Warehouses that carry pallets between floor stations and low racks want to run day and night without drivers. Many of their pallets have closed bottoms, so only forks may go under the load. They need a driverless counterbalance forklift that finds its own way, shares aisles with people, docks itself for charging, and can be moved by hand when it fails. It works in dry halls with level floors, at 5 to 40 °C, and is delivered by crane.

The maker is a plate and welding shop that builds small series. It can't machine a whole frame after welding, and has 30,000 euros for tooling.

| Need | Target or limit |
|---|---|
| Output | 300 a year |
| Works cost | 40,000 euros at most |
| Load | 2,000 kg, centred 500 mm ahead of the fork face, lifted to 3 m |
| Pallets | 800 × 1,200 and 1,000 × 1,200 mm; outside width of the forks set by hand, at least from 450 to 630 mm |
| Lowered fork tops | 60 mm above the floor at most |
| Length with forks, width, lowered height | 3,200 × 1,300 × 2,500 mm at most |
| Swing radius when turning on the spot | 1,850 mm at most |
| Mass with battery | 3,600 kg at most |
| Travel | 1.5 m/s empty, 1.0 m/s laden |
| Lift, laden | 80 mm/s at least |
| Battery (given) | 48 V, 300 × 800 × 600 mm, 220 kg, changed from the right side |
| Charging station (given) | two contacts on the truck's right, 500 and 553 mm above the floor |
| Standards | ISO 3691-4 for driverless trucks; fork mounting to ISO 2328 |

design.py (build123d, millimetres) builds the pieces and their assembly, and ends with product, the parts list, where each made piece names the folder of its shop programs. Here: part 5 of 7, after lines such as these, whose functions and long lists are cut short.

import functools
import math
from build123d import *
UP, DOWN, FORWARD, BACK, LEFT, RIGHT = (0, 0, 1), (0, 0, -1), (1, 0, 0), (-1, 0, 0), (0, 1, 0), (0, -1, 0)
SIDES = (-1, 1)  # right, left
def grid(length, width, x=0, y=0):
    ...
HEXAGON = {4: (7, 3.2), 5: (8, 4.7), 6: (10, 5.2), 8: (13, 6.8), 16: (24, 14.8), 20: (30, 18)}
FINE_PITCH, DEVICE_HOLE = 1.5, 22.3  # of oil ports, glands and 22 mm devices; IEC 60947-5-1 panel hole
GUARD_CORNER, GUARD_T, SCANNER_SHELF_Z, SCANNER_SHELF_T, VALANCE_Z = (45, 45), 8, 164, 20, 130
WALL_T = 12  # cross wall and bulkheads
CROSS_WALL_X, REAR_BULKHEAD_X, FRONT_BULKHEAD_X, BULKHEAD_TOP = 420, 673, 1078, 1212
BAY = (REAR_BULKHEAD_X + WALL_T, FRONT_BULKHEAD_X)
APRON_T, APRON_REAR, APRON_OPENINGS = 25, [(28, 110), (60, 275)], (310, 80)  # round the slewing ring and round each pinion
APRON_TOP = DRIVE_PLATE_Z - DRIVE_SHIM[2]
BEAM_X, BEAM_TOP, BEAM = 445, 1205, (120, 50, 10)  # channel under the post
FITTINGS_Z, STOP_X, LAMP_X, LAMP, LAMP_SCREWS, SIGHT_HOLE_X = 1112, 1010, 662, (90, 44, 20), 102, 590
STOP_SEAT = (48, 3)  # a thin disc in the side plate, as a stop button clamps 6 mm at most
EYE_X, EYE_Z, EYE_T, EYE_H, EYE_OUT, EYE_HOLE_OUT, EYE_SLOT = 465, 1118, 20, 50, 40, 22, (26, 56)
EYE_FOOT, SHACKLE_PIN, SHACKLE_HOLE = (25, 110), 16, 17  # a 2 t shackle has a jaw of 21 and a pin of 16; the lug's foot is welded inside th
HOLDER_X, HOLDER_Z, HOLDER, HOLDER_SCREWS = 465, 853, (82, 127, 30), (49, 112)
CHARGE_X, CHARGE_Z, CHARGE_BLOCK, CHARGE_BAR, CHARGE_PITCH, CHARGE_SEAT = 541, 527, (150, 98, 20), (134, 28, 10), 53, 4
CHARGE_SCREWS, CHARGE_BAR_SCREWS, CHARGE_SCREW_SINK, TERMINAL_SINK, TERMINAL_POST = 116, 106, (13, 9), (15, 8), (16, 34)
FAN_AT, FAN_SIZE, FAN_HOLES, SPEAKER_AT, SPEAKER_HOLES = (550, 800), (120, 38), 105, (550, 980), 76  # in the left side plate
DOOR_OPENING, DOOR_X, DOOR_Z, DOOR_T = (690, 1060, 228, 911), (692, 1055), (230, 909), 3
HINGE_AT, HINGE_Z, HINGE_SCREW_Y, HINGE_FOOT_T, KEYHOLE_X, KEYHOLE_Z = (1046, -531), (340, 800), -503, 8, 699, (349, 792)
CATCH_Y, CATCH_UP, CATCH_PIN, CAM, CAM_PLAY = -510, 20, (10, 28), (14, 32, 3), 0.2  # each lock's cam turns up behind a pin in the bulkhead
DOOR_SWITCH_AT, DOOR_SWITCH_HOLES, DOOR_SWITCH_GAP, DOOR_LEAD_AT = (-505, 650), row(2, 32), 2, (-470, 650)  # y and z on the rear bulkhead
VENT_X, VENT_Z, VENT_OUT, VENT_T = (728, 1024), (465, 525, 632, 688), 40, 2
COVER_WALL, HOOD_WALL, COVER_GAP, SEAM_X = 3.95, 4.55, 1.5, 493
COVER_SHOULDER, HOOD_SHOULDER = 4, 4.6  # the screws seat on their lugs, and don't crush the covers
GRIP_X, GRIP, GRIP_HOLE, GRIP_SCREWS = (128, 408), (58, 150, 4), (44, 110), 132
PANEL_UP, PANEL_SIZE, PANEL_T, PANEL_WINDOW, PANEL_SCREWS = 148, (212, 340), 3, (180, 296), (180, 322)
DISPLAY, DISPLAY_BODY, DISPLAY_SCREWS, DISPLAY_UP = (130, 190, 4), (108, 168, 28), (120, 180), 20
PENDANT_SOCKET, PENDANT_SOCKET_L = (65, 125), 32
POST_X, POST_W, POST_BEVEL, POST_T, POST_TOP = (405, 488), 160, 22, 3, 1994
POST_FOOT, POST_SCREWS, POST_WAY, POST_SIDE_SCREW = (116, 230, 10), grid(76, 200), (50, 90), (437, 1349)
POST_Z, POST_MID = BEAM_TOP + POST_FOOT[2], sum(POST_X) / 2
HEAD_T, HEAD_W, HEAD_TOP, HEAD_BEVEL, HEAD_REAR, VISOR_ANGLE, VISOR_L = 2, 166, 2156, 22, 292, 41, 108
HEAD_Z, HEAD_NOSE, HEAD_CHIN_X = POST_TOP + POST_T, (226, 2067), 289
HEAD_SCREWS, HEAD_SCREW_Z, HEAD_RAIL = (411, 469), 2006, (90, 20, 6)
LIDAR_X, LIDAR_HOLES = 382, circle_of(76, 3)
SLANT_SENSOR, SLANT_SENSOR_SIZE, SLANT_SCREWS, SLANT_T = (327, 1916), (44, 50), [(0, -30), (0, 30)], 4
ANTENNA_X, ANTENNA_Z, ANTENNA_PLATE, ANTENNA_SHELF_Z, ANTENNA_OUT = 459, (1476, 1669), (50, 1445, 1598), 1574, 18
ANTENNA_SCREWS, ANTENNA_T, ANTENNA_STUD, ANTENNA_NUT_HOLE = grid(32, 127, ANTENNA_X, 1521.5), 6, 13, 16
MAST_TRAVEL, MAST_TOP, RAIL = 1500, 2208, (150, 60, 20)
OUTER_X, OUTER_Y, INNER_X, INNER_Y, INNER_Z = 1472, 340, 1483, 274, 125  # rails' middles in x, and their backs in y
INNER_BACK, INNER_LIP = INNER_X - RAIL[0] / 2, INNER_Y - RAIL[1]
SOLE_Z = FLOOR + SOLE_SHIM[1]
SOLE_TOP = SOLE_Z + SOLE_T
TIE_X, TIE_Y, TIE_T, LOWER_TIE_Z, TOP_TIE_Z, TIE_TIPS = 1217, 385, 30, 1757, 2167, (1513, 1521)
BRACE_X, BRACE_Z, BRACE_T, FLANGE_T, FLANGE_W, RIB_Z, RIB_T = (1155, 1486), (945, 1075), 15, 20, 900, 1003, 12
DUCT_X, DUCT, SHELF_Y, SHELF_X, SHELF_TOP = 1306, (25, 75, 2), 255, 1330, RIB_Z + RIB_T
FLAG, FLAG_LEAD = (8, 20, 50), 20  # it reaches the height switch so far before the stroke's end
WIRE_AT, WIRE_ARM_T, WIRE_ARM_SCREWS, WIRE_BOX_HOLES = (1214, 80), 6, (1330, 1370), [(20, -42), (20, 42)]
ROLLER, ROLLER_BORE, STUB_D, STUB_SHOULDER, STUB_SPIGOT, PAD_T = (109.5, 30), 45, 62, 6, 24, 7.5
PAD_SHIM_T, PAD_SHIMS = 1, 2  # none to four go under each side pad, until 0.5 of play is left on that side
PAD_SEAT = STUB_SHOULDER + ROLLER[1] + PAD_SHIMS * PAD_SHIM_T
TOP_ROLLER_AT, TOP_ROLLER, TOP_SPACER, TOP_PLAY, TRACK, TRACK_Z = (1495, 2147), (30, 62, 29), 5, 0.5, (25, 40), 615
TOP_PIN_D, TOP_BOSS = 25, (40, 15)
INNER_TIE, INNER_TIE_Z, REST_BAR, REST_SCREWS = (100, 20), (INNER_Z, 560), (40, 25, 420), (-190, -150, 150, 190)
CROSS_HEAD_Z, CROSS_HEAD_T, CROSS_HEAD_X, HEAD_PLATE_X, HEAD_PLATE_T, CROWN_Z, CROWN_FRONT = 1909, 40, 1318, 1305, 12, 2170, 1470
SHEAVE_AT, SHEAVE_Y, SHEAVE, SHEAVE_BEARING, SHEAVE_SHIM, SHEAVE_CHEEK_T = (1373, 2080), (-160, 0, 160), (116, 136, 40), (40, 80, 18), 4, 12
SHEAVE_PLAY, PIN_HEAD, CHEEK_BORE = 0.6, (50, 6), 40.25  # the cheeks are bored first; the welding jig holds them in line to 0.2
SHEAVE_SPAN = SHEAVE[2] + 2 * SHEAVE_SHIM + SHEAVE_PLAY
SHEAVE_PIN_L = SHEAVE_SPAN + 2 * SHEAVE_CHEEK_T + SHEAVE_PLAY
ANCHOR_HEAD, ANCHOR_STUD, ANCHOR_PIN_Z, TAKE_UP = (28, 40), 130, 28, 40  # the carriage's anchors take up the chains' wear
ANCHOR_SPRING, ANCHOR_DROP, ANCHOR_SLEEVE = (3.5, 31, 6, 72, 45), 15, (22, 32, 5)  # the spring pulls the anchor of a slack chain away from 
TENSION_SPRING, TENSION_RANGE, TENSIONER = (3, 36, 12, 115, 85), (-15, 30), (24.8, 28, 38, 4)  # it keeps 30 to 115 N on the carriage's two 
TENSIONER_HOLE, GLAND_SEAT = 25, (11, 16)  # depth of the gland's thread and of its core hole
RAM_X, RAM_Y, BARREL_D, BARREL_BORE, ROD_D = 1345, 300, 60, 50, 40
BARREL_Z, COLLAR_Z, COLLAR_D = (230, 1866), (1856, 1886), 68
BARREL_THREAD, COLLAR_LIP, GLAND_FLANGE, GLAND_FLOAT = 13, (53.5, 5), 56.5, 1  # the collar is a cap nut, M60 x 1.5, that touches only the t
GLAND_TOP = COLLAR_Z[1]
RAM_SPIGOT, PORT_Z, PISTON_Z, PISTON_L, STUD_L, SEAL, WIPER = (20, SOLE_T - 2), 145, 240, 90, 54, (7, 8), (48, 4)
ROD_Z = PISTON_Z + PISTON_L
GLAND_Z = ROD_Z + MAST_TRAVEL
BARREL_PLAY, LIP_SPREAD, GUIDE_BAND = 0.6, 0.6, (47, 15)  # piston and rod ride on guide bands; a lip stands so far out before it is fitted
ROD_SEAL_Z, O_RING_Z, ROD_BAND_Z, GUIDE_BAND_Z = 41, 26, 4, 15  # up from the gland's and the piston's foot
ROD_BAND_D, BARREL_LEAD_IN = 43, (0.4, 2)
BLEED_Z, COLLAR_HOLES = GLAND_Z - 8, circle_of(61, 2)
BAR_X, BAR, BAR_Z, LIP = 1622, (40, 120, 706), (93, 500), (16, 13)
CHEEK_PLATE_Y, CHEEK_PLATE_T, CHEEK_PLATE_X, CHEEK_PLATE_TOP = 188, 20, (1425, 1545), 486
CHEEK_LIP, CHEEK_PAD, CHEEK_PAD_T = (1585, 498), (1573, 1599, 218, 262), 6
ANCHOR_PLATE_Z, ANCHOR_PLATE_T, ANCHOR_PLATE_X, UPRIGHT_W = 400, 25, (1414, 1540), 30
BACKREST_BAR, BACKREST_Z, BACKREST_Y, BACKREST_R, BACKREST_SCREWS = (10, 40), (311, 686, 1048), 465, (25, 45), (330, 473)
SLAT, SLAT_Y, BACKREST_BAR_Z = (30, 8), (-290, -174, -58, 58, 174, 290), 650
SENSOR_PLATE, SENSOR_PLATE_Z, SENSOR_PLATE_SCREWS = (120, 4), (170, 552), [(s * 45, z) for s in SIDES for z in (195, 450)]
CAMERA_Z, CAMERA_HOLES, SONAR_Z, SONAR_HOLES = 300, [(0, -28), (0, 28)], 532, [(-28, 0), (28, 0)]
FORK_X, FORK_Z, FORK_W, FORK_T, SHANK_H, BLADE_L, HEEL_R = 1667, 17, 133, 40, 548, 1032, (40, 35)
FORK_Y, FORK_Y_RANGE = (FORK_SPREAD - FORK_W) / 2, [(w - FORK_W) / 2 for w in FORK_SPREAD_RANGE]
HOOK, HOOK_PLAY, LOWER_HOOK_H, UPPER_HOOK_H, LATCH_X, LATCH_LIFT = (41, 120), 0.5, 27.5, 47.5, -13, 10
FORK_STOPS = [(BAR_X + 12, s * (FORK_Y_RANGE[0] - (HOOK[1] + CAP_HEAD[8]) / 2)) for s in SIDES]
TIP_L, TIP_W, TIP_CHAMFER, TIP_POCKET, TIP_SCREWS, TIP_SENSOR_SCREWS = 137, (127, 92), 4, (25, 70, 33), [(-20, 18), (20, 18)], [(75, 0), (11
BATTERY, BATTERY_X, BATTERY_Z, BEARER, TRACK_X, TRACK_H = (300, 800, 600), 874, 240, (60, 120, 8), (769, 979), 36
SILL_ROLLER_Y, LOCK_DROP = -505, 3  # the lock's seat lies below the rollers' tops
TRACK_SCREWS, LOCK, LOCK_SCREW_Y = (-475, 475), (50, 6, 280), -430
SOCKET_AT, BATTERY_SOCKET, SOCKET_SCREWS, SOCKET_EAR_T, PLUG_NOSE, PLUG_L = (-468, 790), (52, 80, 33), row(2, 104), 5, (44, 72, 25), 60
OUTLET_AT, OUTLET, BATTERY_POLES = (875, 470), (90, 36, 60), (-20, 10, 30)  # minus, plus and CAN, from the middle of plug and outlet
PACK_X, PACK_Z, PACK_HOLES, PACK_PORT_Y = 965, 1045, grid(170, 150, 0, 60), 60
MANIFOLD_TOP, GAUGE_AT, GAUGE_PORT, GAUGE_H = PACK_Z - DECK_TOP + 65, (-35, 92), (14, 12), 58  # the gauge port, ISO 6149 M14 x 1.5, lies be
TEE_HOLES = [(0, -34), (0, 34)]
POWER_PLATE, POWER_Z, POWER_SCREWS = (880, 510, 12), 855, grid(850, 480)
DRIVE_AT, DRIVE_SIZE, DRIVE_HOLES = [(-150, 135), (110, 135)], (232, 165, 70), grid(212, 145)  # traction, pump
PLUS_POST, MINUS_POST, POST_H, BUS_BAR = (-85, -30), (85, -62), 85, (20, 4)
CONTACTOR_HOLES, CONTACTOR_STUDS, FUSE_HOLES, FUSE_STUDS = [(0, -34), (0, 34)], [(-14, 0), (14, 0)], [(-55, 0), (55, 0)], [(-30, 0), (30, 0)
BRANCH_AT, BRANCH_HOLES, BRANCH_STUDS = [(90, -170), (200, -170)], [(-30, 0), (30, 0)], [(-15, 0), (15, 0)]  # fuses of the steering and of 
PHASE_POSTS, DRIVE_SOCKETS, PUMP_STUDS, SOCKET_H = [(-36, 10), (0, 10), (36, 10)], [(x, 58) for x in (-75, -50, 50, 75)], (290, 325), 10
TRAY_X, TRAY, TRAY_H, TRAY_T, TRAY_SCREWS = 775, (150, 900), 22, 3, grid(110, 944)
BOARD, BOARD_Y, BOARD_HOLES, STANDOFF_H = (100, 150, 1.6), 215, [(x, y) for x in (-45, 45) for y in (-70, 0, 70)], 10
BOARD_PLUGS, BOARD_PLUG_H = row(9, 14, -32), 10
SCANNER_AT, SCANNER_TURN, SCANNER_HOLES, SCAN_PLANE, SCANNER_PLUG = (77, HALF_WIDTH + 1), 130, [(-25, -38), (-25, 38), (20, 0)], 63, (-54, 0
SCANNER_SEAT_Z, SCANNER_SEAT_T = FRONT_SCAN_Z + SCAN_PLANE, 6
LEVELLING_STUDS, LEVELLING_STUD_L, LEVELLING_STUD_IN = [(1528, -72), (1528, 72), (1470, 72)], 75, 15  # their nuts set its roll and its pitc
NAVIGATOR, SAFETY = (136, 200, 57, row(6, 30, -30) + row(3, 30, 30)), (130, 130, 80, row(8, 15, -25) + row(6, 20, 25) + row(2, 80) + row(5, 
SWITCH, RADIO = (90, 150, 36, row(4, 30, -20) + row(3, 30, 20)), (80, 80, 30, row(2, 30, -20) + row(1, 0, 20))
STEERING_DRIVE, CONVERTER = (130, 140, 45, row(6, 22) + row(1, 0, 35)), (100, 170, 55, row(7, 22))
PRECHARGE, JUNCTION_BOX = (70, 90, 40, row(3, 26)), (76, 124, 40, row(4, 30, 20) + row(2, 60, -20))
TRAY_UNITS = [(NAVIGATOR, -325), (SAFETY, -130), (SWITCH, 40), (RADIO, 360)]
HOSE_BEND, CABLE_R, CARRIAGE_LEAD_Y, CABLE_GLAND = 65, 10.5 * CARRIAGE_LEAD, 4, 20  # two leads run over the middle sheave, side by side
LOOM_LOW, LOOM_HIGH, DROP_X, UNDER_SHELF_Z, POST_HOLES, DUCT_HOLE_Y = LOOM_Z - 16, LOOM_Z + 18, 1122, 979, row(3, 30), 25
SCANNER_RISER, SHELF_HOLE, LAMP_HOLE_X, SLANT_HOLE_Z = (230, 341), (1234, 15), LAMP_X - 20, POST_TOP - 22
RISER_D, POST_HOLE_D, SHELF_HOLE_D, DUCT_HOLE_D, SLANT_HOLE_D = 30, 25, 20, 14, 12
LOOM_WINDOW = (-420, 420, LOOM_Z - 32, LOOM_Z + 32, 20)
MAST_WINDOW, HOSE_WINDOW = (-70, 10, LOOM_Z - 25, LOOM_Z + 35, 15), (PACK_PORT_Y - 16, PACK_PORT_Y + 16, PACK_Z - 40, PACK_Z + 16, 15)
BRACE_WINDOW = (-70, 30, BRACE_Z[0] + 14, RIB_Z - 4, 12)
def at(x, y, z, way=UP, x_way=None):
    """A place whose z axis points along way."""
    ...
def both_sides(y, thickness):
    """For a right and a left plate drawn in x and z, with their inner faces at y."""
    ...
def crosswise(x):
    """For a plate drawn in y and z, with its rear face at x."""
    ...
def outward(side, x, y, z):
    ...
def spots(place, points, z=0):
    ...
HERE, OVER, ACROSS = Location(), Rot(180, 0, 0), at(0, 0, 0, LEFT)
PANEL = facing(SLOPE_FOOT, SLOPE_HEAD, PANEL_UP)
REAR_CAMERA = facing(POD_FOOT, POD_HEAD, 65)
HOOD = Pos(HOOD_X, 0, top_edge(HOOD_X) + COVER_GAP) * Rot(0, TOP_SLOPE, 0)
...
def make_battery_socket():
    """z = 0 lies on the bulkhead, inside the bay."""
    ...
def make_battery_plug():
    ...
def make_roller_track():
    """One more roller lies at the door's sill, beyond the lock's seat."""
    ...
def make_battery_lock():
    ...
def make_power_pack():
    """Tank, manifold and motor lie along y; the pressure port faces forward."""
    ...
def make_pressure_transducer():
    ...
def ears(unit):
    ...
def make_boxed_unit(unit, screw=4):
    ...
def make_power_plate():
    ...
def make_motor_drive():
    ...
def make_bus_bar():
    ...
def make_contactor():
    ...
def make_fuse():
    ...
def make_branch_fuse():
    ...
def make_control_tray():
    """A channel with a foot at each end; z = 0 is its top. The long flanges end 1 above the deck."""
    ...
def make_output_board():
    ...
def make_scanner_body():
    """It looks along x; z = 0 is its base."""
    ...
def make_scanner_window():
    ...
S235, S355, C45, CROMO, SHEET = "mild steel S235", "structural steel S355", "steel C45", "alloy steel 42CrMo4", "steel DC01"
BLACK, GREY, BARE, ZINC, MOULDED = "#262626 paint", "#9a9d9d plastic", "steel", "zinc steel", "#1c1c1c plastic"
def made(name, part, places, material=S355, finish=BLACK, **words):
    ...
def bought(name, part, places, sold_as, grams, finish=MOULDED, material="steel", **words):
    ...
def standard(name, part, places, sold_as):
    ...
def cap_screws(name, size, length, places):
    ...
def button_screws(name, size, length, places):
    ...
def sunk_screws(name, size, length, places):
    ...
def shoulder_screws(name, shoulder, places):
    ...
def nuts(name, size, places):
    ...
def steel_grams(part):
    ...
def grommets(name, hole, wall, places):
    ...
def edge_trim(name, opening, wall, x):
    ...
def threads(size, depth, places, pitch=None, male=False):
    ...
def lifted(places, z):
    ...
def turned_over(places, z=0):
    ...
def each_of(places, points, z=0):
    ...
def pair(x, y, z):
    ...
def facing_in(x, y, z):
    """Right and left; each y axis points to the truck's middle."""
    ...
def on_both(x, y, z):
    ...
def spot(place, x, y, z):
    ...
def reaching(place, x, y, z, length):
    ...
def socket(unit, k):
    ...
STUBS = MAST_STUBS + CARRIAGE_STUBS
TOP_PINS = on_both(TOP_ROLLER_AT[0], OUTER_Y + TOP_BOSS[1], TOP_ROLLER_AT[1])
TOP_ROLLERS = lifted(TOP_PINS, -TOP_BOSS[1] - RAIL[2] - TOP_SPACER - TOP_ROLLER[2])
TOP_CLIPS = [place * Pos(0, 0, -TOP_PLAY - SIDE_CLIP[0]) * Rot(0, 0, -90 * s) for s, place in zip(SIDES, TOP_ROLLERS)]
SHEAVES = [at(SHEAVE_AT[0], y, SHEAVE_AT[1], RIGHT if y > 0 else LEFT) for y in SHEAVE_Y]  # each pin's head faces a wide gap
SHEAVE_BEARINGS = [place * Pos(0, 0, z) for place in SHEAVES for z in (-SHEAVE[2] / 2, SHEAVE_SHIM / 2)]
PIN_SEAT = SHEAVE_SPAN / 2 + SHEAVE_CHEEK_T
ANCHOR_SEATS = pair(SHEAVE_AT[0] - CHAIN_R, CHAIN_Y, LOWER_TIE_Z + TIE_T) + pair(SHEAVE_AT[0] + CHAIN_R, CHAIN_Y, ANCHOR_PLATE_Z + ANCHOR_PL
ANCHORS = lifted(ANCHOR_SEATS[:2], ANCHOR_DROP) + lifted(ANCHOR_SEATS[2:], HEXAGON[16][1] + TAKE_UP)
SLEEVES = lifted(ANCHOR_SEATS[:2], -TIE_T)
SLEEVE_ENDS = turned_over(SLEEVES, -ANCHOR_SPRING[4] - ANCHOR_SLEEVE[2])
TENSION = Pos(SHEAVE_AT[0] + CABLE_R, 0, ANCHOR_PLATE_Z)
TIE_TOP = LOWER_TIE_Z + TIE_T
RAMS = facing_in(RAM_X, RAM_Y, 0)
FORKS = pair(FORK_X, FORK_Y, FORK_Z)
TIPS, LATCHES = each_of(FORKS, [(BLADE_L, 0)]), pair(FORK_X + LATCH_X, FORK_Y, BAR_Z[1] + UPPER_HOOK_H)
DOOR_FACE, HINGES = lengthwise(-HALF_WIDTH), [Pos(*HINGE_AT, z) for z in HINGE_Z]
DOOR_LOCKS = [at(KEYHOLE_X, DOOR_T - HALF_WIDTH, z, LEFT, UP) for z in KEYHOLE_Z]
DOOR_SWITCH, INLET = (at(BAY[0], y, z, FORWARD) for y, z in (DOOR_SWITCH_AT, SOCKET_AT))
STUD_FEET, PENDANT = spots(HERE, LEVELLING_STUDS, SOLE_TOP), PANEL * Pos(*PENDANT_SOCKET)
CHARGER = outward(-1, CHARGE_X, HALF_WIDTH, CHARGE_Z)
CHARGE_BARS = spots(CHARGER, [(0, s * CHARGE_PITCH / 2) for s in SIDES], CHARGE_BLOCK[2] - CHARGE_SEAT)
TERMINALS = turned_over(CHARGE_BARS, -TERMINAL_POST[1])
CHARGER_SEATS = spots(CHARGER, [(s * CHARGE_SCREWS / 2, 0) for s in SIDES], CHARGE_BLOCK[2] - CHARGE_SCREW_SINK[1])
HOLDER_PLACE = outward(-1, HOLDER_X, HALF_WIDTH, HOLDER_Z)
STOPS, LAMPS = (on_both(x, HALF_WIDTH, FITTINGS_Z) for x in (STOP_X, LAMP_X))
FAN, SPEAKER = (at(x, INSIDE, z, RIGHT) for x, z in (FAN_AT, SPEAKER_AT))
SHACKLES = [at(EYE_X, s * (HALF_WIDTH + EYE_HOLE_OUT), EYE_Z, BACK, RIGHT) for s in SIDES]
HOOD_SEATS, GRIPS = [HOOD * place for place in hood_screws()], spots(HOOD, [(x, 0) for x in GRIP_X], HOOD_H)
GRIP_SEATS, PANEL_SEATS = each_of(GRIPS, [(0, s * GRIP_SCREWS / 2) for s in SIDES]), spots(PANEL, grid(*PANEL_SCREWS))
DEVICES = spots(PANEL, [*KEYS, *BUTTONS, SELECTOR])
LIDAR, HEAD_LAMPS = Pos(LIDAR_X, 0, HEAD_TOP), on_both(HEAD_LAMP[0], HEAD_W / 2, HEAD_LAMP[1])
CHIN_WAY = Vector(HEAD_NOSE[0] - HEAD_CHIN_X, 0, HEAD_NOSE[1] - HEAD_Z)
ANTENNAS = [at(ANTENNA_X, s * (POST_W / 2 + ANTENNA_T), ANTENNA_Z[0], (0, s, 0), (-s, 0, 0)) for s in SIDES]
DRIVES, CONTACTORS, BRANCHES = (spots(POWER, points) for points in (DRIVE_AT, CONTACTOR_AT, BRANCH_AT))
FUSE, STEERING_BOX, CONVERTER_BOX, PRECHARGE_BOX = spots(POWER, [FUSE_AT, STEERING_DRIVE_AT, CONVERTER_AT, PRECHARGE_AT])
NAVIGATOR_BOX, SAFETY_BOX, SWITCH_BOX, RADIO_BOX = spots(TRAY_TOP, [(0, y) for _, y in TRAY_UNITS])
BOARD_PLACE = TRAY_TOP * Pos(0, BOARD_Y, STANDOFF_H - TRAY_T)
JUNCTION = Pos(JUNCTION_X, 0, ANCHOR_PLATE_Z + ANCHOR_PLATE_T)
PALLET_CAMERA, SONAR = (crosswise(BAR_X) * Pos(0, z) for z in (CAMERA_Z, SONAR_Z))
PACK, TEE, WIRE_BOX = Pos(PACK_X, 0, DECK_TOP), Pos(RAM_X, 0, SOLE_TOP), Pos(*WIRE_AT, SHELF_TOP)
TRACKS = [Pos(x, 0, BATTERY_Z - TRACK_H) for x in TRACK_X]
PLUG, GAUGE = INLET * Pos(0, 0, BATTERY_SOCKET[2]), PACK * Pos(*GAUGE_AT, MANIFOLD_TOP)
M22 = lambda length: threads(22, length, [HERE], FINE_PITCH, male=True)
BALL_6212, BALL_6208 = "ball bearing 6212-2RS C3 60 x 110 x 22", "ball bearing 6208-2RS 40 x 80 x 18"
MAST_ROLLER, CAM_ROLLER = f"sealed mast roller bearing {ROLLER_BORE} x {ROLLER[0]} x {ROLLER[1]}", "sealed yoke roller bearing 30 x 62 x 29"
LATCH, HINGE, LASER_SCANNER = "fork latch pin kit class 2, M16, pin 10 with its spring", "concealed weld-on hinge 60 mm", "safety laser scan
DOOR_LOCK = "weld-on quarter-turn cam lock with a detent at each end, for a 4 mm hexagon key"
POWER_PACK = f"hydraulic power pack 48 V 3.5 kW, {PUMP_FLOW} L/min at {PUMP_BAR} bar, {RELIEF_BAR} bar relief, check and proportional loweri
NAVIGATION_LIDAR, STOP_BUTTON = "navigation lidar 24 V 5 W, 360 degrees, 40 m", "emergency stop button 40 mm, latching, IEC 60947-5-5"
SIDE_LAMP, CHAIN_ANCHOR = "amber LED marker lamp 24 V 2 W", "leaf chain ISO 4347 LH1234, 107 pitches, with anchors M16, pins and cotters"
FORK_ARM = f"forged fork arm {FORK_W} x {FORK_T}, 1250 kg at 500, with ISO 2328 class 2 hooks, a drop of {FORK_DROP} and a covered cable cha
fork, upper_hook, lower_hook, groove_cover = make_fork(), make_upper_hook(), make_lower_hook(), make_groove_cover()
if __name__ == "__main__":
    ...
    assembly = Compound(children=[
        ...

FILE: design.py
        *bought("Draw wire encoder", make_draw_wire_encoder(), [WIRE_BOX], "draw-wire safety encoder 24 V, 3 m, two channels, PL d", 600, material="aluminium"),  # Draw wire encoder
        *cap_screws("Draw wire screw", 5, 12, spots(WIRE_BOX, WIRE_BOX_HOLES, 4)),  # Draw wire screw
        *made("Top roller boss", make_top_roller_boss(), lifted(TOP_PINS, -TOP_BOSS[1])),  # Top roller boss
        *made("Top roller pin", make_top_roller_pin(), TOP_PINS, CROMO, "blackened steel"),  # Top roller pin
        *made("Top roller spacer", make_top_roller_spacer(), TOP_ROLLERS, C45, "blackened steel"),  # Top roller spacer
        *bought("Top roller inner ring", make_inner_ring(*TOP_ROLLER, 42), TOP_ROLLERS, CAM_ROLLER, 170, BARE),  # Top roller inner ring
        *bought("Top roller", make_outer_ring(*TOP_ROLLER, 42), TOP_ROLLERS, CAM_ROLLER, 300, BARE),  # Top roller
        *bought("Top roller circlip", make_side_clip(), TOP_CLIPS, "E-clip ANSI B27.7M 3CM1-25, 1.3 thick, groove 20 x 1.4", 5.5, "blackened steel", "spring steel", flexible=True),  # Top roller circlip

        *made("Cylinder base", make_cylinder_base(), lifted(RAMS, SOLE_TOP)),  # Cylinder base
        *made("Cylinder barrel", make_cylinder_barrel(), lifted(RAMS, BARREL_Z[0]), threads=threads(BARREL_D, BARREL_THREAD, [Pos(0, 0, BARREL_Z[1] - BARREL_Z[0])], FINE_PITCH, male=True)),  # Cylinder barrel
        *made("Cylinder collar", make_cylinder_collar(), lifted(RAMS, COLLAR_Z[0]), C45, "blackened steel", threads=threads(BARREL_D, BARREL_THREAD, [OVER], FINE_PITCH)),  # Cylinder collar
        *made("Cylinder gland", make_cylinder_gland(), lifted(RAMS, GLAND_Z), C45, "blackened steel"),  # Cylinder gland
        *bought("Gland O ring", make_o_ring(BARREL_BORE - 4.2, 2.4), lifted(RAMS, GLAND_Z + O_RING_Z), "O-ring 45.6 x 2.4, NBR 90", 1, "black rubber", "rubber NBR"),  # Gland O ring
        *bought("Rod seal", make_lip_seal(ROD_D, BARREL_BORE, SEAL[0]), turned_over(RAMS, GLAND_Z + ROD_SEAL_Z + SEAL[1]), "hydraulic rod seal 40 x 50 x 7, polyurethane u-cup, 400 bar", 5, "blue plastic", "TPU"),  # Rod seal
        *bought("Wiper", make_wiper(), lifted(RAMS, GLAND_TOP - WIPER[1]), "press-in rod wiper 40 x 48 x 4", 6, "black rubber", "rubber NBR"),  # Wiper
        *made("Piston", make_piston(), lifted(RAMS, PISTON_Z), "cast iron", BARE),  # Piston
        *bought("Rod guide band", make_guide_band(ROD_D, ROD_BAND_D), lifted(RAMS, GLAND_Z + ROD_BAND_Z), "split rod guide band 40 x 43 x 14.8, bronze-filled PTFE", 8, "#6b5236 plastic", "PTFE", flexible=True),  # Rod guide band
        *bought("Piston guide band", make_guide_band(GUIDE_BAND[0], BARREL_BORE), lifted(RAMS, PISTON_Z + GUIDE_BAND_Z), "split piston guide band 50 x 47 x 14.8, bronze-filled PTFE", 10, "#6b5236 plastic", "PTFE", flexible=True),  # Piston guide band
        *made("Piston rod", make_piston_rod(), lifted(RAMS, ROD_Z), C45, "chrome"),  # Piston rod
        *standard("Piston stud", make_threaded_rod(16, STUD_L), lifted(RAMS, ROD_Z + STUD_L / 2), f"ROD M16x{STUD_L}"),  # Piston stud
        *bought("Rod screw", make_sunk_screw(16, 70), lifted(RAMS, CROSS_HEAD_Z + CROSS_HEAD_T), "countersunk socket screw M16 x 70, 10.9", 120, "blackened steel", threads=threads(16, 60, [Pos(0, 0, -10)], male=True)),  # Rod screw
        *bought("Cylinder washer", make_ring(10.5, 28, 4), turned_over(RAMS, SOLE_Z), "heavy washer DIN 6340 10.5 x 28 x 4", 16, ZINC),  # Cylinder washer
        *cap_screws("Cylinder foot screw", 10, 20, turned_over(RAMS, SOLE_Z - 4)),  # Cylinder foot screw
        *bought("Burst valve", make_burst_valve(), [ram * at(0, BARREL_D / 2, PORT_Z, LEFT) for ram in RAMS], "hose-burst valve M18 x 1.5 taper, G3/8 hose end, 350 bar", 110, ZINC, threads=threads(18, 13, [HERE], FINE_PITCH, male=True)),  # Burst valve
        *bought("Bleed screw", make_bleed_screw(), [ram * at(0, BARREL_D / 2, BLEED_Z, LEFT) for ram in RAMS], "bleed valve M6 x 1 taper, 400 bar", 5, ZINC, threads=threads(6, 4.5, [HERE], male=True)),  # Bleed screw
        *bought("Oil tee", make_oil_tee(), [TEE], "hydraulic tee block G3/8, 350 bar", 500, ZINC),  # Oil tee
        *cap_screws("Tee screw", 6, 20, spots(TEE, TEE_HOLES, 8)),  # Tee screw

        *made("Right inner rail", make_right_inner_rail(), facing_in(INNER_X, INNER_Y, INNER_Z)[:1]),  # Right inner rail
        *made("Left inner rail", make_left_inner_rail(), facing_in(INNER_X, INNER_Y, INNER_Z)[1:]),  # Left inner rail
        *made("Track bar", make_track_bar(), pair(TOP_ROLLER_AT[0] - (TOP_ROLLER[1] + TRACK[0]) / 2, INNER_Y + TRACK[1] / 2, TRACK_Z), "wear steel 450 HB"),  # Track bar
        *made("Switch flag", make_switch_flag(), [crosswise(INNER_X + RAIL[0] / 2 - FLAG[0])]),  # Switch flag
        *made("Inner tie", make_inner_tie(), [crosswise(INNER_BACK - INNER_TIE[1]) * Pos(0, z) for z in INNER_TIE_Z]),  # Inner tie
        *made("Cross head", make_cross_head(), [Pos(0, 0, CROSS_HEAD_Z)]),  # Cross head
        *made("Head plate", make_head_plate(), both_sides(INNER_Y - HEAD_PLATE_T, HEAD_PLATE_T)),  # Head plate
        *made("Sheave cheek", make_sheave_cheek(), [Pos(0, y, 0) * place for y in SHEAVE_Y for place in both_sides(SHEAVE_SPAN / 2, SHEAVE_CHEEK_T)]),  # Sheave cheek
        *made("Mast crown", make_mast_crown(), [Pos(0, 0, CROWN_Z)]),  # Mast crown
        *made("Rest bar", make_rest_bar(), [at(INNER_BACK + REST_BAR[0] / 2, 0, INNER_Z + REST_BAR[1] / 2, RIGHT)]),  # Rest bar
        *cap_screws("Rest bar screw", 10, 35, [at(INNER_BACK - INNER_TIE[1], y, INNER_Z + REST_BAR[1] / 2, BACK) for y in REST_SCREWS]),  # Rest bar screw
        *made("Wire arm", make_wire_arm(), [Pos(0, WIRE_AT[1], CROWN_Z + TIE_T)]),  # Wire arm
        *button_screws("Wire arm screw", 5, 16, [Pos(x, WIRE_AT[1], CROWN_Z + TIE_T + WIRE_ARM_T) for x in WIRE_ARM_SCREWS]),  # Wire arm screw
        *made("Roller stub", make_roller_stub(), STUBS, S355, BARE),  # Roller stub
        *bought("Roller inner ring", make_inner_ring(ROLLER_BORE, *ROLLER, 72), lifted(STUBS, STUB_SHOULDER), MAST_ROLLER, 600, BARE),  # Roller inner ring
        *bought("Roller", make_outer_ring(ROLLER_BORE, *ROLLER, 72), lifted(STUBS, STUB_SHOULDER), MAST_ROLLER, 1050, BARE),  # Roller
        *made("Pad shim", make_pad_shim(), [stub * Pos(0, 0, PAD_SEAT - k * PAD_SHIM_T) for stub in STUBS for k in range(PAD_SHIMS, 0, -1)], SHEET, ZINC),  # Pad shim
        *made("Side pad", make_side_pad(), lifted(STUBS, PAD_SEAT), "acetal (POM)", "white plastic"),  # Side pad
        *sunk_screws("Side pad screw", 8, 20, lifted(STUBS, PAD_SEAT + PAD_T - 1)),  # Side pad screw
        *made("Sheave", make_sheave(), lifted(SHEAVES[::2], -SHEAVE[2] / 2), C45, "blackened steel"),  # Sheave
        *made("Cable sheave", make_cable_sheave(), lifted(SHEAVES[1:2], -SHEAVE[2] / 2), C45, "blackened steel"),  # Cable sheave
        *bought("Sheave bearing inner ring", make_inner_ring(*SHEAVE_BEARING), SHEAVE_BEARINGS, BALL_6208, 170, BARE),  # Sheave bearing inner ring
        *bought("Sheave bearing outer ring", make_outer_ring(*SHEAVE_BEARING), SHEAVE_BEARINGS, BALL_6208, 200, BARE),  # Sheave bearing outer ring
        *made("Sheave shim", make_sheave_shim(), [place * Pos(0, 0, (k * (SHEAVE[2] + SHEAVE_SHIM) - SHEAVE_SHIM) / 2) for place in SHEAVES for k in (-1, 0, 1)], S235, ZINC),  # Sheave shim
        *made("Sheave pin", make_sheave_pin(), lifted(SHEAVES, PIN_SEAT), CROMO, "blackened steel"),  # Sheave pin
        *made("Sheave pin cap", make_sheave_pin_cap(), turned_over(SHEAVES, PIN_SEAT - SHEAVE_PIN_L), S355, ZINC),  # Sheave pin cap
        *sunk_screws("Sheave pin screw", 8, 20, turned_over(SHEAVES, PIN_SEAT - SHEAVE_PIN_L - PIN_HEAD[1])),  # Sheave pin screw
        *bought("Chain anchor", make_chain_anchor(), ANCHORS, CHAIN_ANCHOR, 320, "blackened steel", threads=threads(16, ANCHOR_STUD, [HERE], male=True)),  # Chain anchor
        *bought("Anchor pin", make_anchor_pin(), ANCHORS, CHAIN_ANCHOR, 15, "blackened steel"),  # Anchor pin
        *bought("Chain end", make_chain_end(), ANCHORS, CHAIN_ANCHOR, 45, "blackened steel"),  # Chain end
        *made("Anchor sleeve", make_anchor_sleeve(), SLEEVES, C45, "blackened steel"),  # Anchor sleeve
        *made("Anchor spring", make_anchor_spring(), lifted(SLEEVES, -ANCHOR_SPRING[4]), "spring steel", "blackened steel"),  # Anchor spring
        *nuts("Anchor lock nut", 16, lifted(SLEEVE_ENDS, HEXAGON[16][1]) + ANCHOR_SEATS[2:]),  # Anchor lock nut
        *nuts("Anchor nut", 16, SLEEVE_ENDS + turned_over(ANCHOR_SEATS[2:], -ANCHOR_PLATE_T)),  # Anchor nut

        *made("Carriage cheek", make_carriage_cheek(), both_sides(CHEEK_PLATE_Y, CHEEK_PLATE_T)),  # Carriage cheek
        *made("Cheek pad", make_cheek_pad(), both_sides(CHEEK_PLATE_Y + CHEEK_PLATE_T, CHEEK_PAD_T)),  # Cheek pad
        *made("Upper bar", make_upper_bar(), [Pos(BAR_X, 0, BAR_Z[1] - BAR[1])]),  # Upper bar
        *made("Lower bar", make_lower_bar(), [Pos(BAR_X, 0, BAR_Z[0] + BAR[1]) * OVER]),  # Lower bar
        *made("Carriage upright", make_carriage_upright(), pair(BAR_X + BAR[0] / 2, (BAR[2] - UPRIGHT_W) / 2, BAR_Z[0] + BAR[1])),  # Carriage upright
        *made("Anchor plate", make_anchor_plate(), [Pos(0, 0, ANCHOR_PLATE_Z)]),  # Anchor plate
        *made("Sensor plate", make_sensor_plate(), [crosswise(BAR_X - SENSOR_PLATE[1])], S235),  # Sensor plate
        *button_screws("Sensor plate screw", 6, 16, turned_over(spots(crosswise(BAR_X - SENSOR_PLATE[1]), SENSOR_PLATE_SCREWS))),  # Sensor plate screw
        *bought("Pallet camera", make_pallet_camera(), [PALLET_CAMERA], "depth camera 24 V 6 W, Ethernet", 400, material="aluminium", threads=threads(4, 10, spots(OVER, CAMERA_HOLES))),  # Pallet camera
        *bought("Ultrasonic sensor", make_ultrasonic_sensor(), [SONAR], "ultrasonic sensor 24 V 1 W", 90, material="PBT-GF30", threads=threads(4, 10, spots(OVER, SONAR_HOLES))),  # Ultrasonic sensor
        *button_screws("Carriage sensor screw", 4, 12, spots(PALLET_CAMERA * OVER, CAMERA_HOLES, SENSOR_PLATE[1]) + spots(SONAR * OVER, SONAR_HOLES, SENSOR_PLATE[1])),  # Carriage sensor screw
        *bought("Junction box", make_boxed_unit(JUNCTION_BOX), [JUNCTION], "sensor junction box 24 V, M12 ports, with one Ethernet and one 12-core trunk, IP67", 450, material="PBT-GF30"),  # Junction box
        *cap_screws("Junction box screw", 4, 12, spots(JUNCTION, ears(JUNCTION_BOX), 3)),  # Junction box screw
        *made("Cable tensioner", make_cable_tensioner(), [TENSION], S355, ZINC, threads=threads(CABLE_GLAND, GLAND_SEAT[0], [Pos(0, 0, ANCHOR_PLATE_T - TENSION_RANGE[0])], FINE_PITCH)),  # Cable tensioner
        *made("Tensioner spring", make_tensioner_spring(), lifted([TENSION], -TENSION_SPRING[4]), "spring steel", "blackened steel"),  # Tensioner spring
        *made("Backrest hoop", make_backrest_hoop(), [crosswise(BAR_X + BAR[0] / 2)], S235),  # Backrest hoop
        *made("Backrest bar", make_backrest_bar(), [at(BAR_X + BAR[0] / 2, BAR[2] / 2, BACKREST_BAR_Z, RIGHT)], S235),  # Backrest bar
        *made("Backrest slat", make_backrest_slat(), [Pos(BAR_X + BAR[0] / 2, y, BACKREST_BAR_Z + BACKREST_BAR[0] / 2) for y in SLAT_Y], S235),  # Backrest slat
        *sunk_screws("Backrest screw", 10, 30, [outward(s, BAR_X + BAR[0] / 2, BAR[2] / 2 + BACKREST_BAR[0], z) for s in SIDES for z in BACKREST_SCREWS]),  # Backrest screw
        *cap_screws("Fork stop screw", 8, 16, spots(HERE, FORK_STOPS, BAR_Z[1] - LIP[1])),  # Fork stop screw
        *bought("Fork", fork, FORKS, FORK_ARM, steel_grams(fork), BLACK, CROMO, threads=threads(10, 22, [at(BLADE_L, y, z, FORWARD) for y, z in TIP_SCREWS])),  # Fork
        *bought("Groove cover", groove_cover, FORKS, FORK_ARM, steel_grams(groove_cover), BLACK),  # Groove cover
        *bought("Upper hook", upper_hook, pair(FORK_X, FORK_Y, BAR_Z[1]), FORK_ARM, steel_grams(upper_hook), BLACK, S355, threads=threads(16, 20, [Pos(LATCH_X, 0, UPPER_HOOK_H)])),  # Upper hook
        *bought("Lower hook", lower_hook, turned_over(pair(FORK_X, FORK_Y, BAR_Z[0] - HOOK_PLAY)), FORK_ARM, steel_grams(lower_hook), BLACK, S355),  # Lower hook
        *bought("Latch housing", make_latch_housing(), LATCHES, LATCH, 50, "blackened steel", threads=threads(16, 16, [HERE], male=True)),  # Latch housing
        *bought("Latch pin", make_latch_pin(), LATCHES, LATCH, 80, "blackened steel"),  # Latch pin
        *made("Fork tip", make_fork_tip(), TIPS),  # Fork tip
        *cap_screws("Fork tip screw", 10, 45, [tip * at(TIP_POCKET[0], y, z, FORWARD) for tip in TIPS for y, z in TIP_SCREWS]),  # Fork tip screw
        *bought("Tip sensor", make_tip_sensor(), TIPS, "fork-tip photoelectric sensor with bumper switch 24 V", 300, material="aluminium", threads=threads(5, 12, spots(HERE, TIP_SENSOR_SCREWS, TIP_POCKET[2]))),  # Tip sensor
        *sunk_screws("Tip sensor screw", 5, 16, each_of(TIPS, TIP_SENSOR_SCREWS, FORK_T)),  # Tip sensor screw

        *bought("Roller track", make_roller_track(), TRACKS, "battery roller track 1010 mm, 300 kg", 5500, ZINC, threads=threads(8, 20, [Pos(0, LOCK_SCREW_Y, TRACK_H - LOCK_DROP)])),  # Roller track
        *cap_screws("Track screw", 8, 16, each_of(TRACKS, [(0, y) for y in TRACK_SCREWS], 6)),  # Track screw
        *bought("Battery", make_battery(), [Pos(BATTERY_X, 0, BATTERY_Z)], "lithium iron phosphate battery 48 V 315 Ah in a steel case, with BMS and thermistors", 220000, BLACK),  # Battery
        *bought("Battery plug", make_battery_plug(), [PLUG], "keyed battery plug 320 A 80 V with CAN contacts, on the battery's leads", 600, material="PA6-GF30"),  # Battery plug
        *bought("Battery socket", make_battery_socket(), [INLET], "keyed panel socket 320 A 80 V with CAN contacts", 450, material="PA6-GF30"),  # Battery socket
        *cap_screws("Battery socket screw", 6, 16, spots(INLET, SOCKET_SCREWS, SOCKET_EAR_T)),  # Battery socket screw
        *made("Battery lock", make_battery_lock(), [at(BATTERY_X, -BATTERY[1] / 2, BATTERY_Z - LOCK_DROP, BACK, RIGHT)], S235, ZINC),  # Battery lock
        *cap_screws("Battery lock screw", 8, 20, each_of(TRACKS, [(0, LOCK_SCREW_Y)], TRACK_H - LOCK_DROP + LOCK[1])),  # Battery lock screw
        *bought("Power pack", make_power_pack(), [PACK], POWER_PACK, 37000, BLACK, threads=threads(*GAUGE_PORT, [Pos(*GAUGE_AT, MANIFOLD_TOP)], FINE_PITCH)),  # Power pack
        *bought("Pressure transducer", make_pressure_transducer(), [GAUGE], "two-channel safety pressure transducer 24 V, 250 bar, PL d, M14 x 1.5", 110, BARE, threads=threads(*GAUGE_PORT, [HERE], FINE_PITCH, male=True)),  # Pressure transducer
        *cap_screws("Power pack screw", 8, 16, spots(PACK, PACK_HOLES, 6)),  # Power pack screw
        *made("Power plate", make_power_plate(), [POWER * Pos(0, 0, -POWER_PLATE[2])], "aluminium 5052-H32", "aluminium"),  # Power plate
        *cap_screws("Power plate screw", 8, 25, spots(POWER, POWER_SCREWS)),  # Power plate screw
        *bought("Motor drive", make_motor_drive(), DRIVES, "motor drive 48 V 350 A, CANopen, safe torque off", 2800, material="aluminium", threads=threads(8, 16, spots(HERE, [PLUS_POST, MINUS_POST], POST_H))),  # Motor drive
        *cap_screws("Motor drive screw", 6, 20, each_of(DRIVES, DRIVE_HOLES, 10)),  # Motor drive screw
        *made("Bus bar", make_bus_bar(), spots(DRIVES[0], [PLUS_POST, MINUS_POST], POST_H), "copper", "#c8601a paint"),  # Bus bar
        *cap_screws("Bus bar screw", 8, 16, [drive * Pos(*post, POST_H + BUS_BAR[1]) for post in (PLUS_POST, MINUS_POST) for drive in DRIVES]),  # Bus bar screw
        *bought("Contactor", make_contactor(), CONTACTORS, "sealed DC contactor 400 A with a mirror contact, coil 24 V 2 W", 430, material="PA6-GF30"),  # Contactor
        *bought("Main fuse", make_fuse(), [FUSE], "fuse 300 A 80 V in its holder", 200, material="PA6-GF30"),  # Main fuse
        *bought("Branch fuse", make_branch_fuse(), BRANCHES, "fuse 40 A 58 V in its holder", 50, material="PA6-GF30"),  # Branch fuse
        *cap_screws("Switchgear screw", 5, 16, each_of(CONTACTORS, CONTACTOR_HOLES, 6) + spots(FUSE, FUSE_HOLES, 6) + each_of(BRANCHES, BRANCH_HOLES, 6)),  # Switchgear screw
        *bought("Steering drive", make_boxed_unit(STEERING_DRIVE), [STEERING_BOX], "servo drive 48 V 40 A, CANopen, safe torque off", 700, material="aluminium"),  # Steering drive
        *bought("Converter", make_boxed_unit(CONVERTER), [CONVERTER_BOX], "DC converter 48 V to 24 V 400 W, with fused outputs", 1100, material="aluminium"),  # Converter
        *bought("Precharge relay", make_boxed_unit(PRECHARGE), [PRECHARGE_BOX], "precharge relay 48 V with a resistor of 33 ohm 50 W, coil 24 V 1 W", 300, material="aluminium"),  # Precharge relay
        *cap_screws("Power unit screw", 4, 10, spots(STEERING_BOX, ears(STEERING_DRIVE), 3) + spots(CONVERTER_BOX, ears(CONVERTER), 3) + spots(PRECHARGE_BOX, ears(PRECHARGE), 3)),  # Power unit screw
        *made("Control tray", make_control_tray(), [TRAY_TOP], SHEET, ZINC),  # Control tray
        *cap_screws("Tray screw", 5, 12, spots(TRAY_TOP, TRAY_SCREWS, TRAY_T - TRAY_H)),  # Tray screw
        *bought("Navigation controller", make_boxed_unit(NAVIGATOR, 3), [NAVIGATOR_BOX], "navigation controller 24 V 48 W with gyroscope", 1500, material="aluminium"),  # Navigation controller
        *bought("Safety controller", make_boxed_unit(SAFETY, 3), [SAFETY_BOX], "two-channel safety controller 24 V 12 W with a speed and position monitor", 900, "yellow plastic", "PC"),  # Safety controller
        *bought("Ethernet switch", make_boxed_unit(SWITCH, 3), [SWITCH_BOX], "Ethernet switch 24 V 6 W, M12 ports with power", 500, material="aluminium"),  # Ethernet switch
        *bought("Radio", make_boxed_unit(RADIO, 3), [RADIO_BOX], "wireless client 24 V 5 W", 250, material="aluminium"),  # Radio
        *cap_screws("Control unit screw", 3, 8, [place for unit, y in TRAY_UNITS for place in spots(TRAY_TOP * Pos(0, y), ears(unit), 3)]),  # Control unit screw

        *standard("Board standoff", make_ring(3, 4.2, STANDOFF_H), spots(BOARD_PLACE, BOARD_HOLES, -STANDOFF_H), f"STANDOFF M3x{STANDOFF_H}"),  # Board standoff
        *made("Output board", make_output_board(), [BOARD_PLACE], "FR4", "green plastic"),  # Output board
        *cap_screws("Board screw", 3, 8, spots(BOARD_PLACE, BOARD_HOLES, BOARD[2])),  # Board screw
        *bought("Scanner", make_scanner_body(), SCANNERS, LASER_SCANNER, 600, material="aluminium", threads=threads(5, 12, spots(OVER, SCANNER_HOLES))),  # Scanner
        *bought("Scanner window", make_scanner_window(), SCANNERS, LASER_SCANNER, 70, "#080808 plastic", "PC"),  # Scanner window
        *sunk_screws("Scanner screw", 5, 30, turned_over(each_of(SCANNERS[:2], SCANNER_HOLES), -SCANNER_SHELF_T)),  # Scanner screw
        *made("Scanner seat", make_scanner_seat(), [Pos(0, 0, SCANNER_SEAT_Z)]),  # Scanner seat
        *sunk_screws("Scanner seat screw", 5, 16, turned_over(spots(SCANNERS[2], SCANNER_HOLES), -SCANNER_SEAT_T)),  # Scanner seat screw
        *standard("Levelling stud", make_threaded_rod(8, LEVELLING_STUD_L), lifted(STUD_FEET, LEVELLING_STUD_L - LEVELLING_STUD_IN), f"ROD M8x{LEVELLING_STUD_L}"),  # Levelling stud
        *nuts("Levelling nut", 8, STUD_FEET + turned_over(spots(HERE, LEVELLING_STUDS, SCANNER_SEAT_Z)) + spots(HERE, LEVELLING_STUDS, SCANNER_SEAT_Z + SCANNER_SEAT_T)),  # Levelling nut
        *edge_trim("Loom window trim", LOOM_WINDOW, WALL_T, REAR_BULKHEAD_X),  # Loom window trim
        *edge_trim("Mast window trim", MAST_WINDOW, WALL_T, FRONT_BULKHEAD_X),  # Mast window trim
        *edge_trim("Hose window trim", HOSE_WINDOW, WALL_T, FRONT_BULKHEAD_X),  # Hose window trim
        *edge_trim("Brace window trim", BRACE_WINDOW, FLANGE_T, BRACE_X[0]),  # Brace window trim
        *grommets("Riser grommet", RISER_D, APRON_T, pair(*SCANNER_RISER, APRON_TOP)),  # Riser grommet
        *grommets("Bay grommet", DUCT_HOLE_D, WALL_T, [at(BAY[0], *DOOR_LEAD_AT, FORWARD)]),  # Bay grommet
        *grommets("Beam grommet", POST_HOLE_D, BEAM[2], spots(Pos(BEAM_X, 0), POST_HOLES, BEAM_TOP)),  # Beam grommet
        *grommets("Shelf grommet", SHELF_HOLE_D, RIB_T, [Pos(*SHELF_HOLE, SHELF_TOP)]),  # Shelf grommet
        *grommets("Duct grommet", DUCT_HOLE_D, TIE_T, pair(DUCT_X, DUCT_HOLE_Y, TIE_TOP)),  # Duct grommet
        *bought("Cable gland", make_cable_gland(), [Pos(SHEAVE_AT[0] - CABLE_R, 0, TIE_TOP), *lifted([TENSION], ANCHOR_PLATE_T - TENSION_RANGE[0])], "cable gland M20 x 1.5, with an insert for two leads of 6", 35, "chrome", "brass", threads=threads(CABLE_GLAND, 8, [HERE], FINE_PITCH, male=True)),  # Cable gland

        *made("Battery door", make_battery_door(), [DOOR_FACE * Pos(0, 0, -DOOR_T)]),  # Battery door
        *made("Door vent", make_door_vent(), [DOOR_FACE], SHEET),  # Door vent
        *made("Vent cheek", make_vent_cheek(), [DOOR_FACE * Plane.YZ.offset(x).location for x in (VENT_X[0], VENT_X[1] - VENT_T)], SHEET),  # Vent cheek
        *bought("Hinge bracket", make_hinge_bracket(), HINGES, HINGE, 170, BLACK, threads=threads(5, HINGE_FOOT_T, hinge_screws())),  # Hinge bracket
        *bought("Hinge leaf", make_hinge_leaf(), HINGES, HINGE, 50, BLACK),  # Hinge leaf
        *cap_screws("Hinge screw", 5, 20, [place * seat for place in HINGES for seat in lifted(hinge_screws(), WALL_T)]),  # Hinge screw
        *bought("Door lock", make_door_lock(), DOOR_LOCKS, DOOR_LOCK, 150, ZINC),  # Door lock
        *bought("Door lock cam", make_door_lock_cam(), DOOR_LOCKS, DOOR_LOCK, 25, ZINC),  # Door lock cam
        *bought("Door catch", make_door_catch(), [at(REAR_BULKHEAD_X, CATCH_Y, z + CATCH_UP, BACK) for z in KEYHOLE_Z], "striker pin 10 x 28 with an M12 thread and a hexagon head", 42, ZINC, threads=threads(12, WALL_T, [HERE], male=True)),  # Door catch
        *bought("Door switch", make_door_switch(), [DOOR_SWITCH], "inductive safety switch 24 V, 4 mm range, PL d", 45, "yellow plastic", "PBT-GF30"),  # Door switch
        *cap_screws("Door switch screw", 4, 12, spots(DOOR_SWITCH, DOOR_SWITCH_HOLES, 3)),  # Door switch screw
        *made("Charging block", make_charging_block(), [CHARGER], "acetal (POM)", MOULDED),  # Charging block
        *standard("Charging block washer", make_ring(6.4, 12, 1.6), CHARGER_SEATS, "ISO7089 M6"),  # Charging block washer
        *cap_screws("Charging block screw", 6, 25, lifted(CHARGER_SEATS, 1.6)),  # Charging block screw
        *made("Charging bar", make_charging_bar(), CHARGE_BARS, "copper", "copper"),  # Charging bar
        *sunk_screws("Charging bar screw", 5, 20, each_of(CHARGE_BARS, [(s * CHARGE_BAR_SCREWS / 2, 0) for s in SIDES], CHARGE_BAR[2])),  # Charging bar screw
        *cap_screws("Terminal bolt", 8, 16, lifted(CHARGE_BARS, CHARGE_BAR[2] - TERMINAL_SINK[1])),  # Terminal bolt
        *made("Terminal post", make_terminal_post(), turned_over(CHARGE_BARS), "brass C360", "brass"),  # Terminal post
        *standard("Terminal washer", make_ring(8.4, 16, 1.6), TERMINALS, "ISO7089 M8"),  # Terminal washer
        *cap_screws("Terminal screw", 8, 16, lifted(TERMINALS, 1.6)),  # Terminal screw
        *made("Pendant holder", make_pendant_holder(), [HOLDER_PLACE], SHEET),  # Pendant holder
        *button_screws("Holder screw", 5, 12, spots(HOLDER_PLACE, [(0, z) for z in HOLDER_SCREWS], 2)),  # Holder screw
        *bought("Stop collar", make_stop_collar(), STOPS, STOP_BUTTON, 30, "#b8761e plastic", "PA6", threads=M22(18)),  # Stop collar
        *bought("Stop mushroom", make_stop_mushroom(), STOPS, STOP_BUTTON, 20, "#b3202c plastic", "PA6"),  # Stop mushroom
        *bought("Contact block", make_contact_block(), turned_over(STOPS, -STOP_SEAT[1]) + turned_over(DEVICES), "contact block with ring nut, 2 poles, 24 V 3 A", 35, material="PA6", threads=threads(22, 8, [OVER], FINE_PITCH)),  # Contact block
        *bought("Side lamp base", make_side_lamp_base(), LAMPS, SIDE_LAMP, 25, material="PC"),  # Side lamp base
        *bought("Side lamp lens", make_side_lamp_lens(), LAMPS, SIDE_LAMP, 40, "#c07a16 plastic", "PC"),  # Side lamp lens
        *button_screws("Side lamp screw", 4, 12, each_of(LAMPS, [(s * LAMP_SCREWS / 2, 0) for s in SIDES], 3)),  # Side lamp screw
        *bought("Shackle bow", make_shackle_bow(), SHACKLES, "bow shackle 2 t, jaw 21", 260, "blackened steel", threads=threads(SHACKLE_PIN, 13, [Pos(0, 0, -EYE_T / 2 - 0.5)])),  # Shackle bow
        *bought("Shackle pin", make_shackle_pin(), SHACKLES, "shackle pin M16", 90, "blackened steel", threads=threads(SHACKLE_PIN, 13, [Pos(0, 0, -EYE_T / 2 - 0.5)], male=True)),  # Shackle pin
        *bought("Fan", make_fan(), [FAN], "fan 24 V 6 W, 120 x 120 x 38", 300, material="PBT-GF30"),  # Fan
        *cap_screws("Fan screw", 4, 50, spots(FAN, grid(FAN_HOLES, FAN_HOLES), FAN_SIZE[1])),  # Fan screw
        *bought("Speaker", make_speaker(), [SPEAKER], "warning speaker 24 V 10 W with amplifier", 350),  # Speaker
        *cap_screws("Speaker screw", 4, 12, spots(SPEAKER, grid(SPEAKER_HOLES, SPEAKER_HOLES), 4)),  # Speaker screw

        *made("Post foot", make_post_foot(), [Pos(BEAM_X, 0, BEAM_TOP)]),  # Post foot
        *made("Post", make_post(), [HERE], SHEET),  # Post
        *made("Post front", make_post_front(), [crosswise(POST_X[1] - POST_T)], SHEET),  # Post front
        *made("Head floor", make_head_floor(), [Pos(0, 0, POST_TOP)], SHEET),  # Head floor
        *made("Head rail", make_head_rail(), both_sides(HEAD_W / 2 - HEAD_T - HEAD_RAIL[2] - 0.4, HEAD_RAIL[2]), S235),  # Head rail
        *made("Post gusset", make_post_gusset(), both_sides(POST_W / 2 - POST_T, POST_T), SHEET),  # Post gusset
        *made("Slant plate", make_slant_plate(), lifted([SLANT], -SLANT_T), SHEET),  # Slant plate
        *cap_screws("Post screw", 10, 20, spots(Pos(BEAM_X, 0), POST_SCREWS, POST_Z)),  # Post screw
        *button_screws("Post side screw", 4, 6, on_both(POST_SIDE_SCREW[0], POST_W / 2, POST_SIDE_SCREW[1])),  # Post side screw
        *grommets("Post grommet", SLANT_HOLE_D, POST_T, [at(POST_X[0], 0, SLANT_HOLE_Z, BACK)]),  # Post grommet
        *bought("Slant sensor", make_slant_sensor(), [SLANT], "3D obstacle sensor 24 V 5 W", 180, material="aluminium"),  # Slant sensor
        *button_screws("Slant sensor screw", 4, 8, spots(SLANT, SLANT_SCREWS, 4)),  # Slant sensor screw
        *made("Head shell", make_head_shell(), [Pos(0, 0, HEAD_TOP - HEAD_T)], SHEET),  # Head shell
        *made("Head front", make_head_front(), [crosswise(POST_X[1] - POST_T)], SHEET),  # Head front
        *made("Head chin", make_head_chin(), [at(HEAD_CHIN_X, 0, HEAD_Z, (CHIN_WAY.Z, 0, -CHIN_WAY.X), CHIN_WAY)], SHEET),  # Head chin
        *button_screws("Head screw", 4, 8, [outward(s, x, HEAD_W / 2, HEAD_SCREW_Z) for s in SIDES for x in HEAD_SCREWS]),  # Head screw
        *bought("Lidar", make_lidar_body(), [LIDAR], NAVIGATION_LIDAR, 420, material="aluminium", threads=threads(4, 4.5, spots(OVER, LIDAR_HOLES))),  # Lidar
        *bought("Lidar window", make_lidar_window(), [LIDAR], NAVIGATION_LIDAR, 35, "#d01818 plastic", "PC"),  # Lidar window
        *bought("Lidar cap", make_lidar_cap(), [LIDAR], NAVIGATION_LIDAR, 45, material="PC"),  # Lidar cap
        *button_screws("Lidar screw", 4, 6, spots(LIDAR * OVER, LIDAR_HOLES, HEAD_T)),  # Lidar screw
        *bought("Head lamp", make_head_lamp(), HEAD_LAMPS, "green LED status lamp 24 V 3 W", 70, "#55f596 plastic", "PC", threads=M22(16)),  # Head lamp
        *bought("Panel nut", make_ring(22, 30, 5), turned_over(HEAD_LAMPS, -HEAD_T) + turned_over([REAR_CAMERA], -COVER_WALL) + turned_over([PENDANT]), "ring nut M22 x 1.5", 3, material="PA6", threads=threads(22, 5, [OVER], FINE_PITCH)),  # Panel nut
        *made("Antenna plate", make_antenna_plate(), both_sides(POST_W / 2, ANTENNA_T), S235),  # Antenna plate
        *made("Antenna shelf", make_antenna_shelf(), [Pos(ANTENNA_X, s * (POST_W / 2 + ANTENNA_T), ANTENNA_SHELF_Z) * Rot(0, 0, 90 - 90 * s) for s in SIDES], SHEET),  # Antenna shelf
        *button_screws("Antenna plate screw", 3, 10, [outward(s, x, POST_W / 2 + ANTENNA_T, z) for s in SIDES for x, z in ANTENNA_SCREWS]),  # Antenna plate screw
        *bought("Antenna", make_antenna(), ANTENNAS, "dual-band antenna with an M6 stud", 30, material="ABS", threads=threads(6, ANTENNA_STUD, [HERE], male=True)),  # Antenna
        *nuts("Antenna nut", 6, turned_over(ANTENNAS, -ANTENNA_T)),  # Antenna nut

        *made("Rear cover", make_rear_cover(), [HERE], "ABS", GREY),  # Rear cover
        *made("Control panel", make_control_panel(), [PANEL], SHEET),  # Control panel
        *button_screws("Panel screw", 5, 12, lifted(PANEL_SEATS, PANEL_T)),  # Panel screw
        *nuts("Panel screw nut", 5, turned_over(PANEL_SEATS, -COVER_WALL)),  # Panel screw nut
        *bought("Display", make_display(), [PANEL * Pos(DISPLAY_UP, 0, PANEL_T)], "touch display 7 inch 24 V 8 W", 600, material="PC"),  # Display
        *button_screws("Display screw", 3, 8, spots(PANEL, grid(*DISPLAY_SCREWS, DISPLAY_UP), PANEL_T + DISPLAY[2])),  # Display screw
        *bought("Key switch", make_key_switch(), lifted(DEVICES[:2], PANEL_T), "key switch head 22 mm, with its key", 60, "chrome", "zinc", threads=M22(18)),  # Key switch
        *bought("Push button", make_push_button(), lifted(DEVICES[2:4], PANEL_T), "push button head 22 mm", 15, material="PA6", threads=M22(18)),  # Push button
        *bought("Mode selector", make_mode_selector(), lifted(DEVICES[4:], PANEL_T), "selector switch head 22 mm, three positions", 20, material="PA6", threads=M22(18)),  # Mode selector
        *bought("Pendant socket", make_pendant_socket(), lifted([PENDANT], PANEL_T), "panel socket 22 mm, 12 poles, IP67, with a bridging cap", 55, material="PA6", threads=M22(PENDANT_SOCKET_L)),  # Pendant socket
        *bought("Rear camera", make_rear_camera(), [REAR_CAMERA], "dome camera 24 V 3 W, Ethernet", 80, material="aluminium", threads=M22(30)),  # Rear camera
        *shoulder_screws("Cover screw", COVER_SHOULDER, cover_screws()),  # Cover screw
        *made("Hood", make_hood(), [HOOD], "ABS", GREY),  # Hood
        *shoulder_screws("Hood screw", HOOD_SHOULDER, HOOD_SEATS),  # Hood screw
        *bought("Hood grip", make_hood_grip(), GRIPS, "recessed grip 150 x 58", 60, material="PA6"),  # Hood grip
        *sunk_screws("Grip screw", 4, 12, lifted(GRIP_SEATS, GRIP[2])),  # Grip screw
        *nuts("Grip nut", 4, turned_over(GRIP_SEATS, -HOOD_WALL)),  # Grip nut
    ])

    # Supply rails
    # 48 V, 300 A fuse: battery, plug and socket (2 x 50 mm2), main fuse, main contactor, bus bars. On the bars: the traction drive (100 A, 350 A peak) and the pump drive (90 A).
    # The bars are insulated but for their ends. The plus lead lands on the traction drive's post, 160 beyond the end of the minus bar.
    # 48 V, 40 A fuse behind the main contactor (2 x 10 mm2): the steering drive.
    # 48 V precharge, 1.5 A: from the converter's fuse through a relay and 33 ohm past the main contactor, which closes only once the drives report 95% (20 mF, 2 s).
    # 48 V charging, 100 A: contact bars (2 x 35 mm2), charging contactor, main fuse. The contactor keeps the bars dead until the truck docks.
    # 24 V, 16 A: converter, fed ahead of the main contactor through a 40 A fuse (2 x 6 mm2) and started by the first key switch. On it: navigation controller, safety controller, Ethernet switch and output board.
    # Traction motor: three phases of 35 mm2; its encoder has one output for the traction drive and one for the safety controller. Pump motor: two leads of 35 mm2 from the pump drive.
    # Steering motor: one hybrid cable from the steering drive, which reads the steering encoder. CAN runs from the navigation controller through the three drives to the safety controller.
    # Safety controller, inputs: both stop buttons, three scanners, the slack chain, height and door switches, the reset button, the second key, the traction, steering and draw-wire encoders,
    # the pressure transducer, the pendant socket (enabling switch and stop button, two channels each, with 24 V and CAN for its drive, steer and lift keys),
    # the contactors' mirror contacts (in the coil leads), and, by the carriage's 12-core lead, both tip sensors with their bumpers and the ultrasonic sensor.
    # Outputs: both contactors, the precharge relay, the brake (24 V, 1.7 A), the lowering valve's lead, and one lead to each of the three drives with its logic supply and two channels of safe torque off.
    # It picks the scanners' fields by speed and steering angle. It allows 1.5 m/s tail first and 1.0 forks first with the forks 200 to 500 high, and 0.3 at any other height or with the wheel past 45 degrees.
    # On a stop the traction drive brakes within the tyre's grip; then torque, contactor and brake drop (stop category 1). The brake alone gives 960 N m at the wheel. A slack chain stops lowering until it is reset.
    # While the pressure transducer reads no load, the brake drops at the start of a stop, and the drive adds to it up to the tyre's grip or the gearbox's 1,500 N m. Only then is more than 1.0 m/s allowed.
    # Overload: once clear of its support, the load is weighed by the mean of the pressures on a slow rise and a slow descent of 20, in which friction cancels.
    # More than 195 bar (2,080 kg) bars lifting and travel, and leaves only lowering. The relief valve backs this up.
    # An open battery door bars travel and lifting.
    # By hand: the service pendant plugs into the panel and hangs in its holder. With the selector at manual and the second key turned, the truck creeps at 0.3 m/s, fields muted, only while the enabling switch is held.
    # With that key and the selector at push, the enabling switch lifts the brake with the torque off. With no supply, the brake's two red screws are turned in under the rear cover, with the wheels chocked.
    # Navigation controller: takes the battery's CAN, the display, the start button and the mode selector; the fork height comes by CAN from the safety controller.
    # Ethernet switch, with power: lidar, slant sensor, rear camera, radio, and the pallet camera, by the carriage's Ethernet lead.
    # Output board, 4 A fuse, on RS-485: side lamps, head lamps, fan, speaker and the lowering valve, which shuts without current.
    RED, DARK, ORANGE, GREEN = "red rubber", "black rubber", "orange rubber", "green rubber"
    navigator, safety, switch, radio = ([spot(box, *socket(unit, k)) for k in range(len(unit[3]))] for box, (unit, _) in zip((NAVIGATOR_BOX, SAFETY_BOX, SWITCH_BOX, RADIO_BOX), TRAY_UNITS))
    outputs = [spot(BOARD_PLACE, x, y, BOARD_PLUG_H) for x, y in BOARD_PLUGS]
    TRACTION_DRIVE, PUMP_DRIVE = DRIVES
    MAIN, CHARGING = CONTACTORS
    STEERING_FUSE, CONVERTER_FUSE = BRANCHES
    BAR_TOP, SHEAVE_X, SHEAVE_Z = POST_H + BUS_BAR[1], *SHEAVE_AT
    MINUS_POLE, PLUS_POLE, CAN_POLE = (spot(INLET, 0, up, -WALL_T) for up in BATTERY_POLES)

    def to_drive(drive, k, length=30):
        return reaching(drive, *DRIVE_SOCKETS[k], DRIVE_SIZE[2] + SOCKET_H, length)

    def to_steering(k, length=30):
        return reaching(STEERING_BOX, *socket(STEERING_DRIVE, k), length)

    def to_converter(k, length=30):
        return reaching(CONVERTER_BOX, *socket(CONVERTER, k), length)
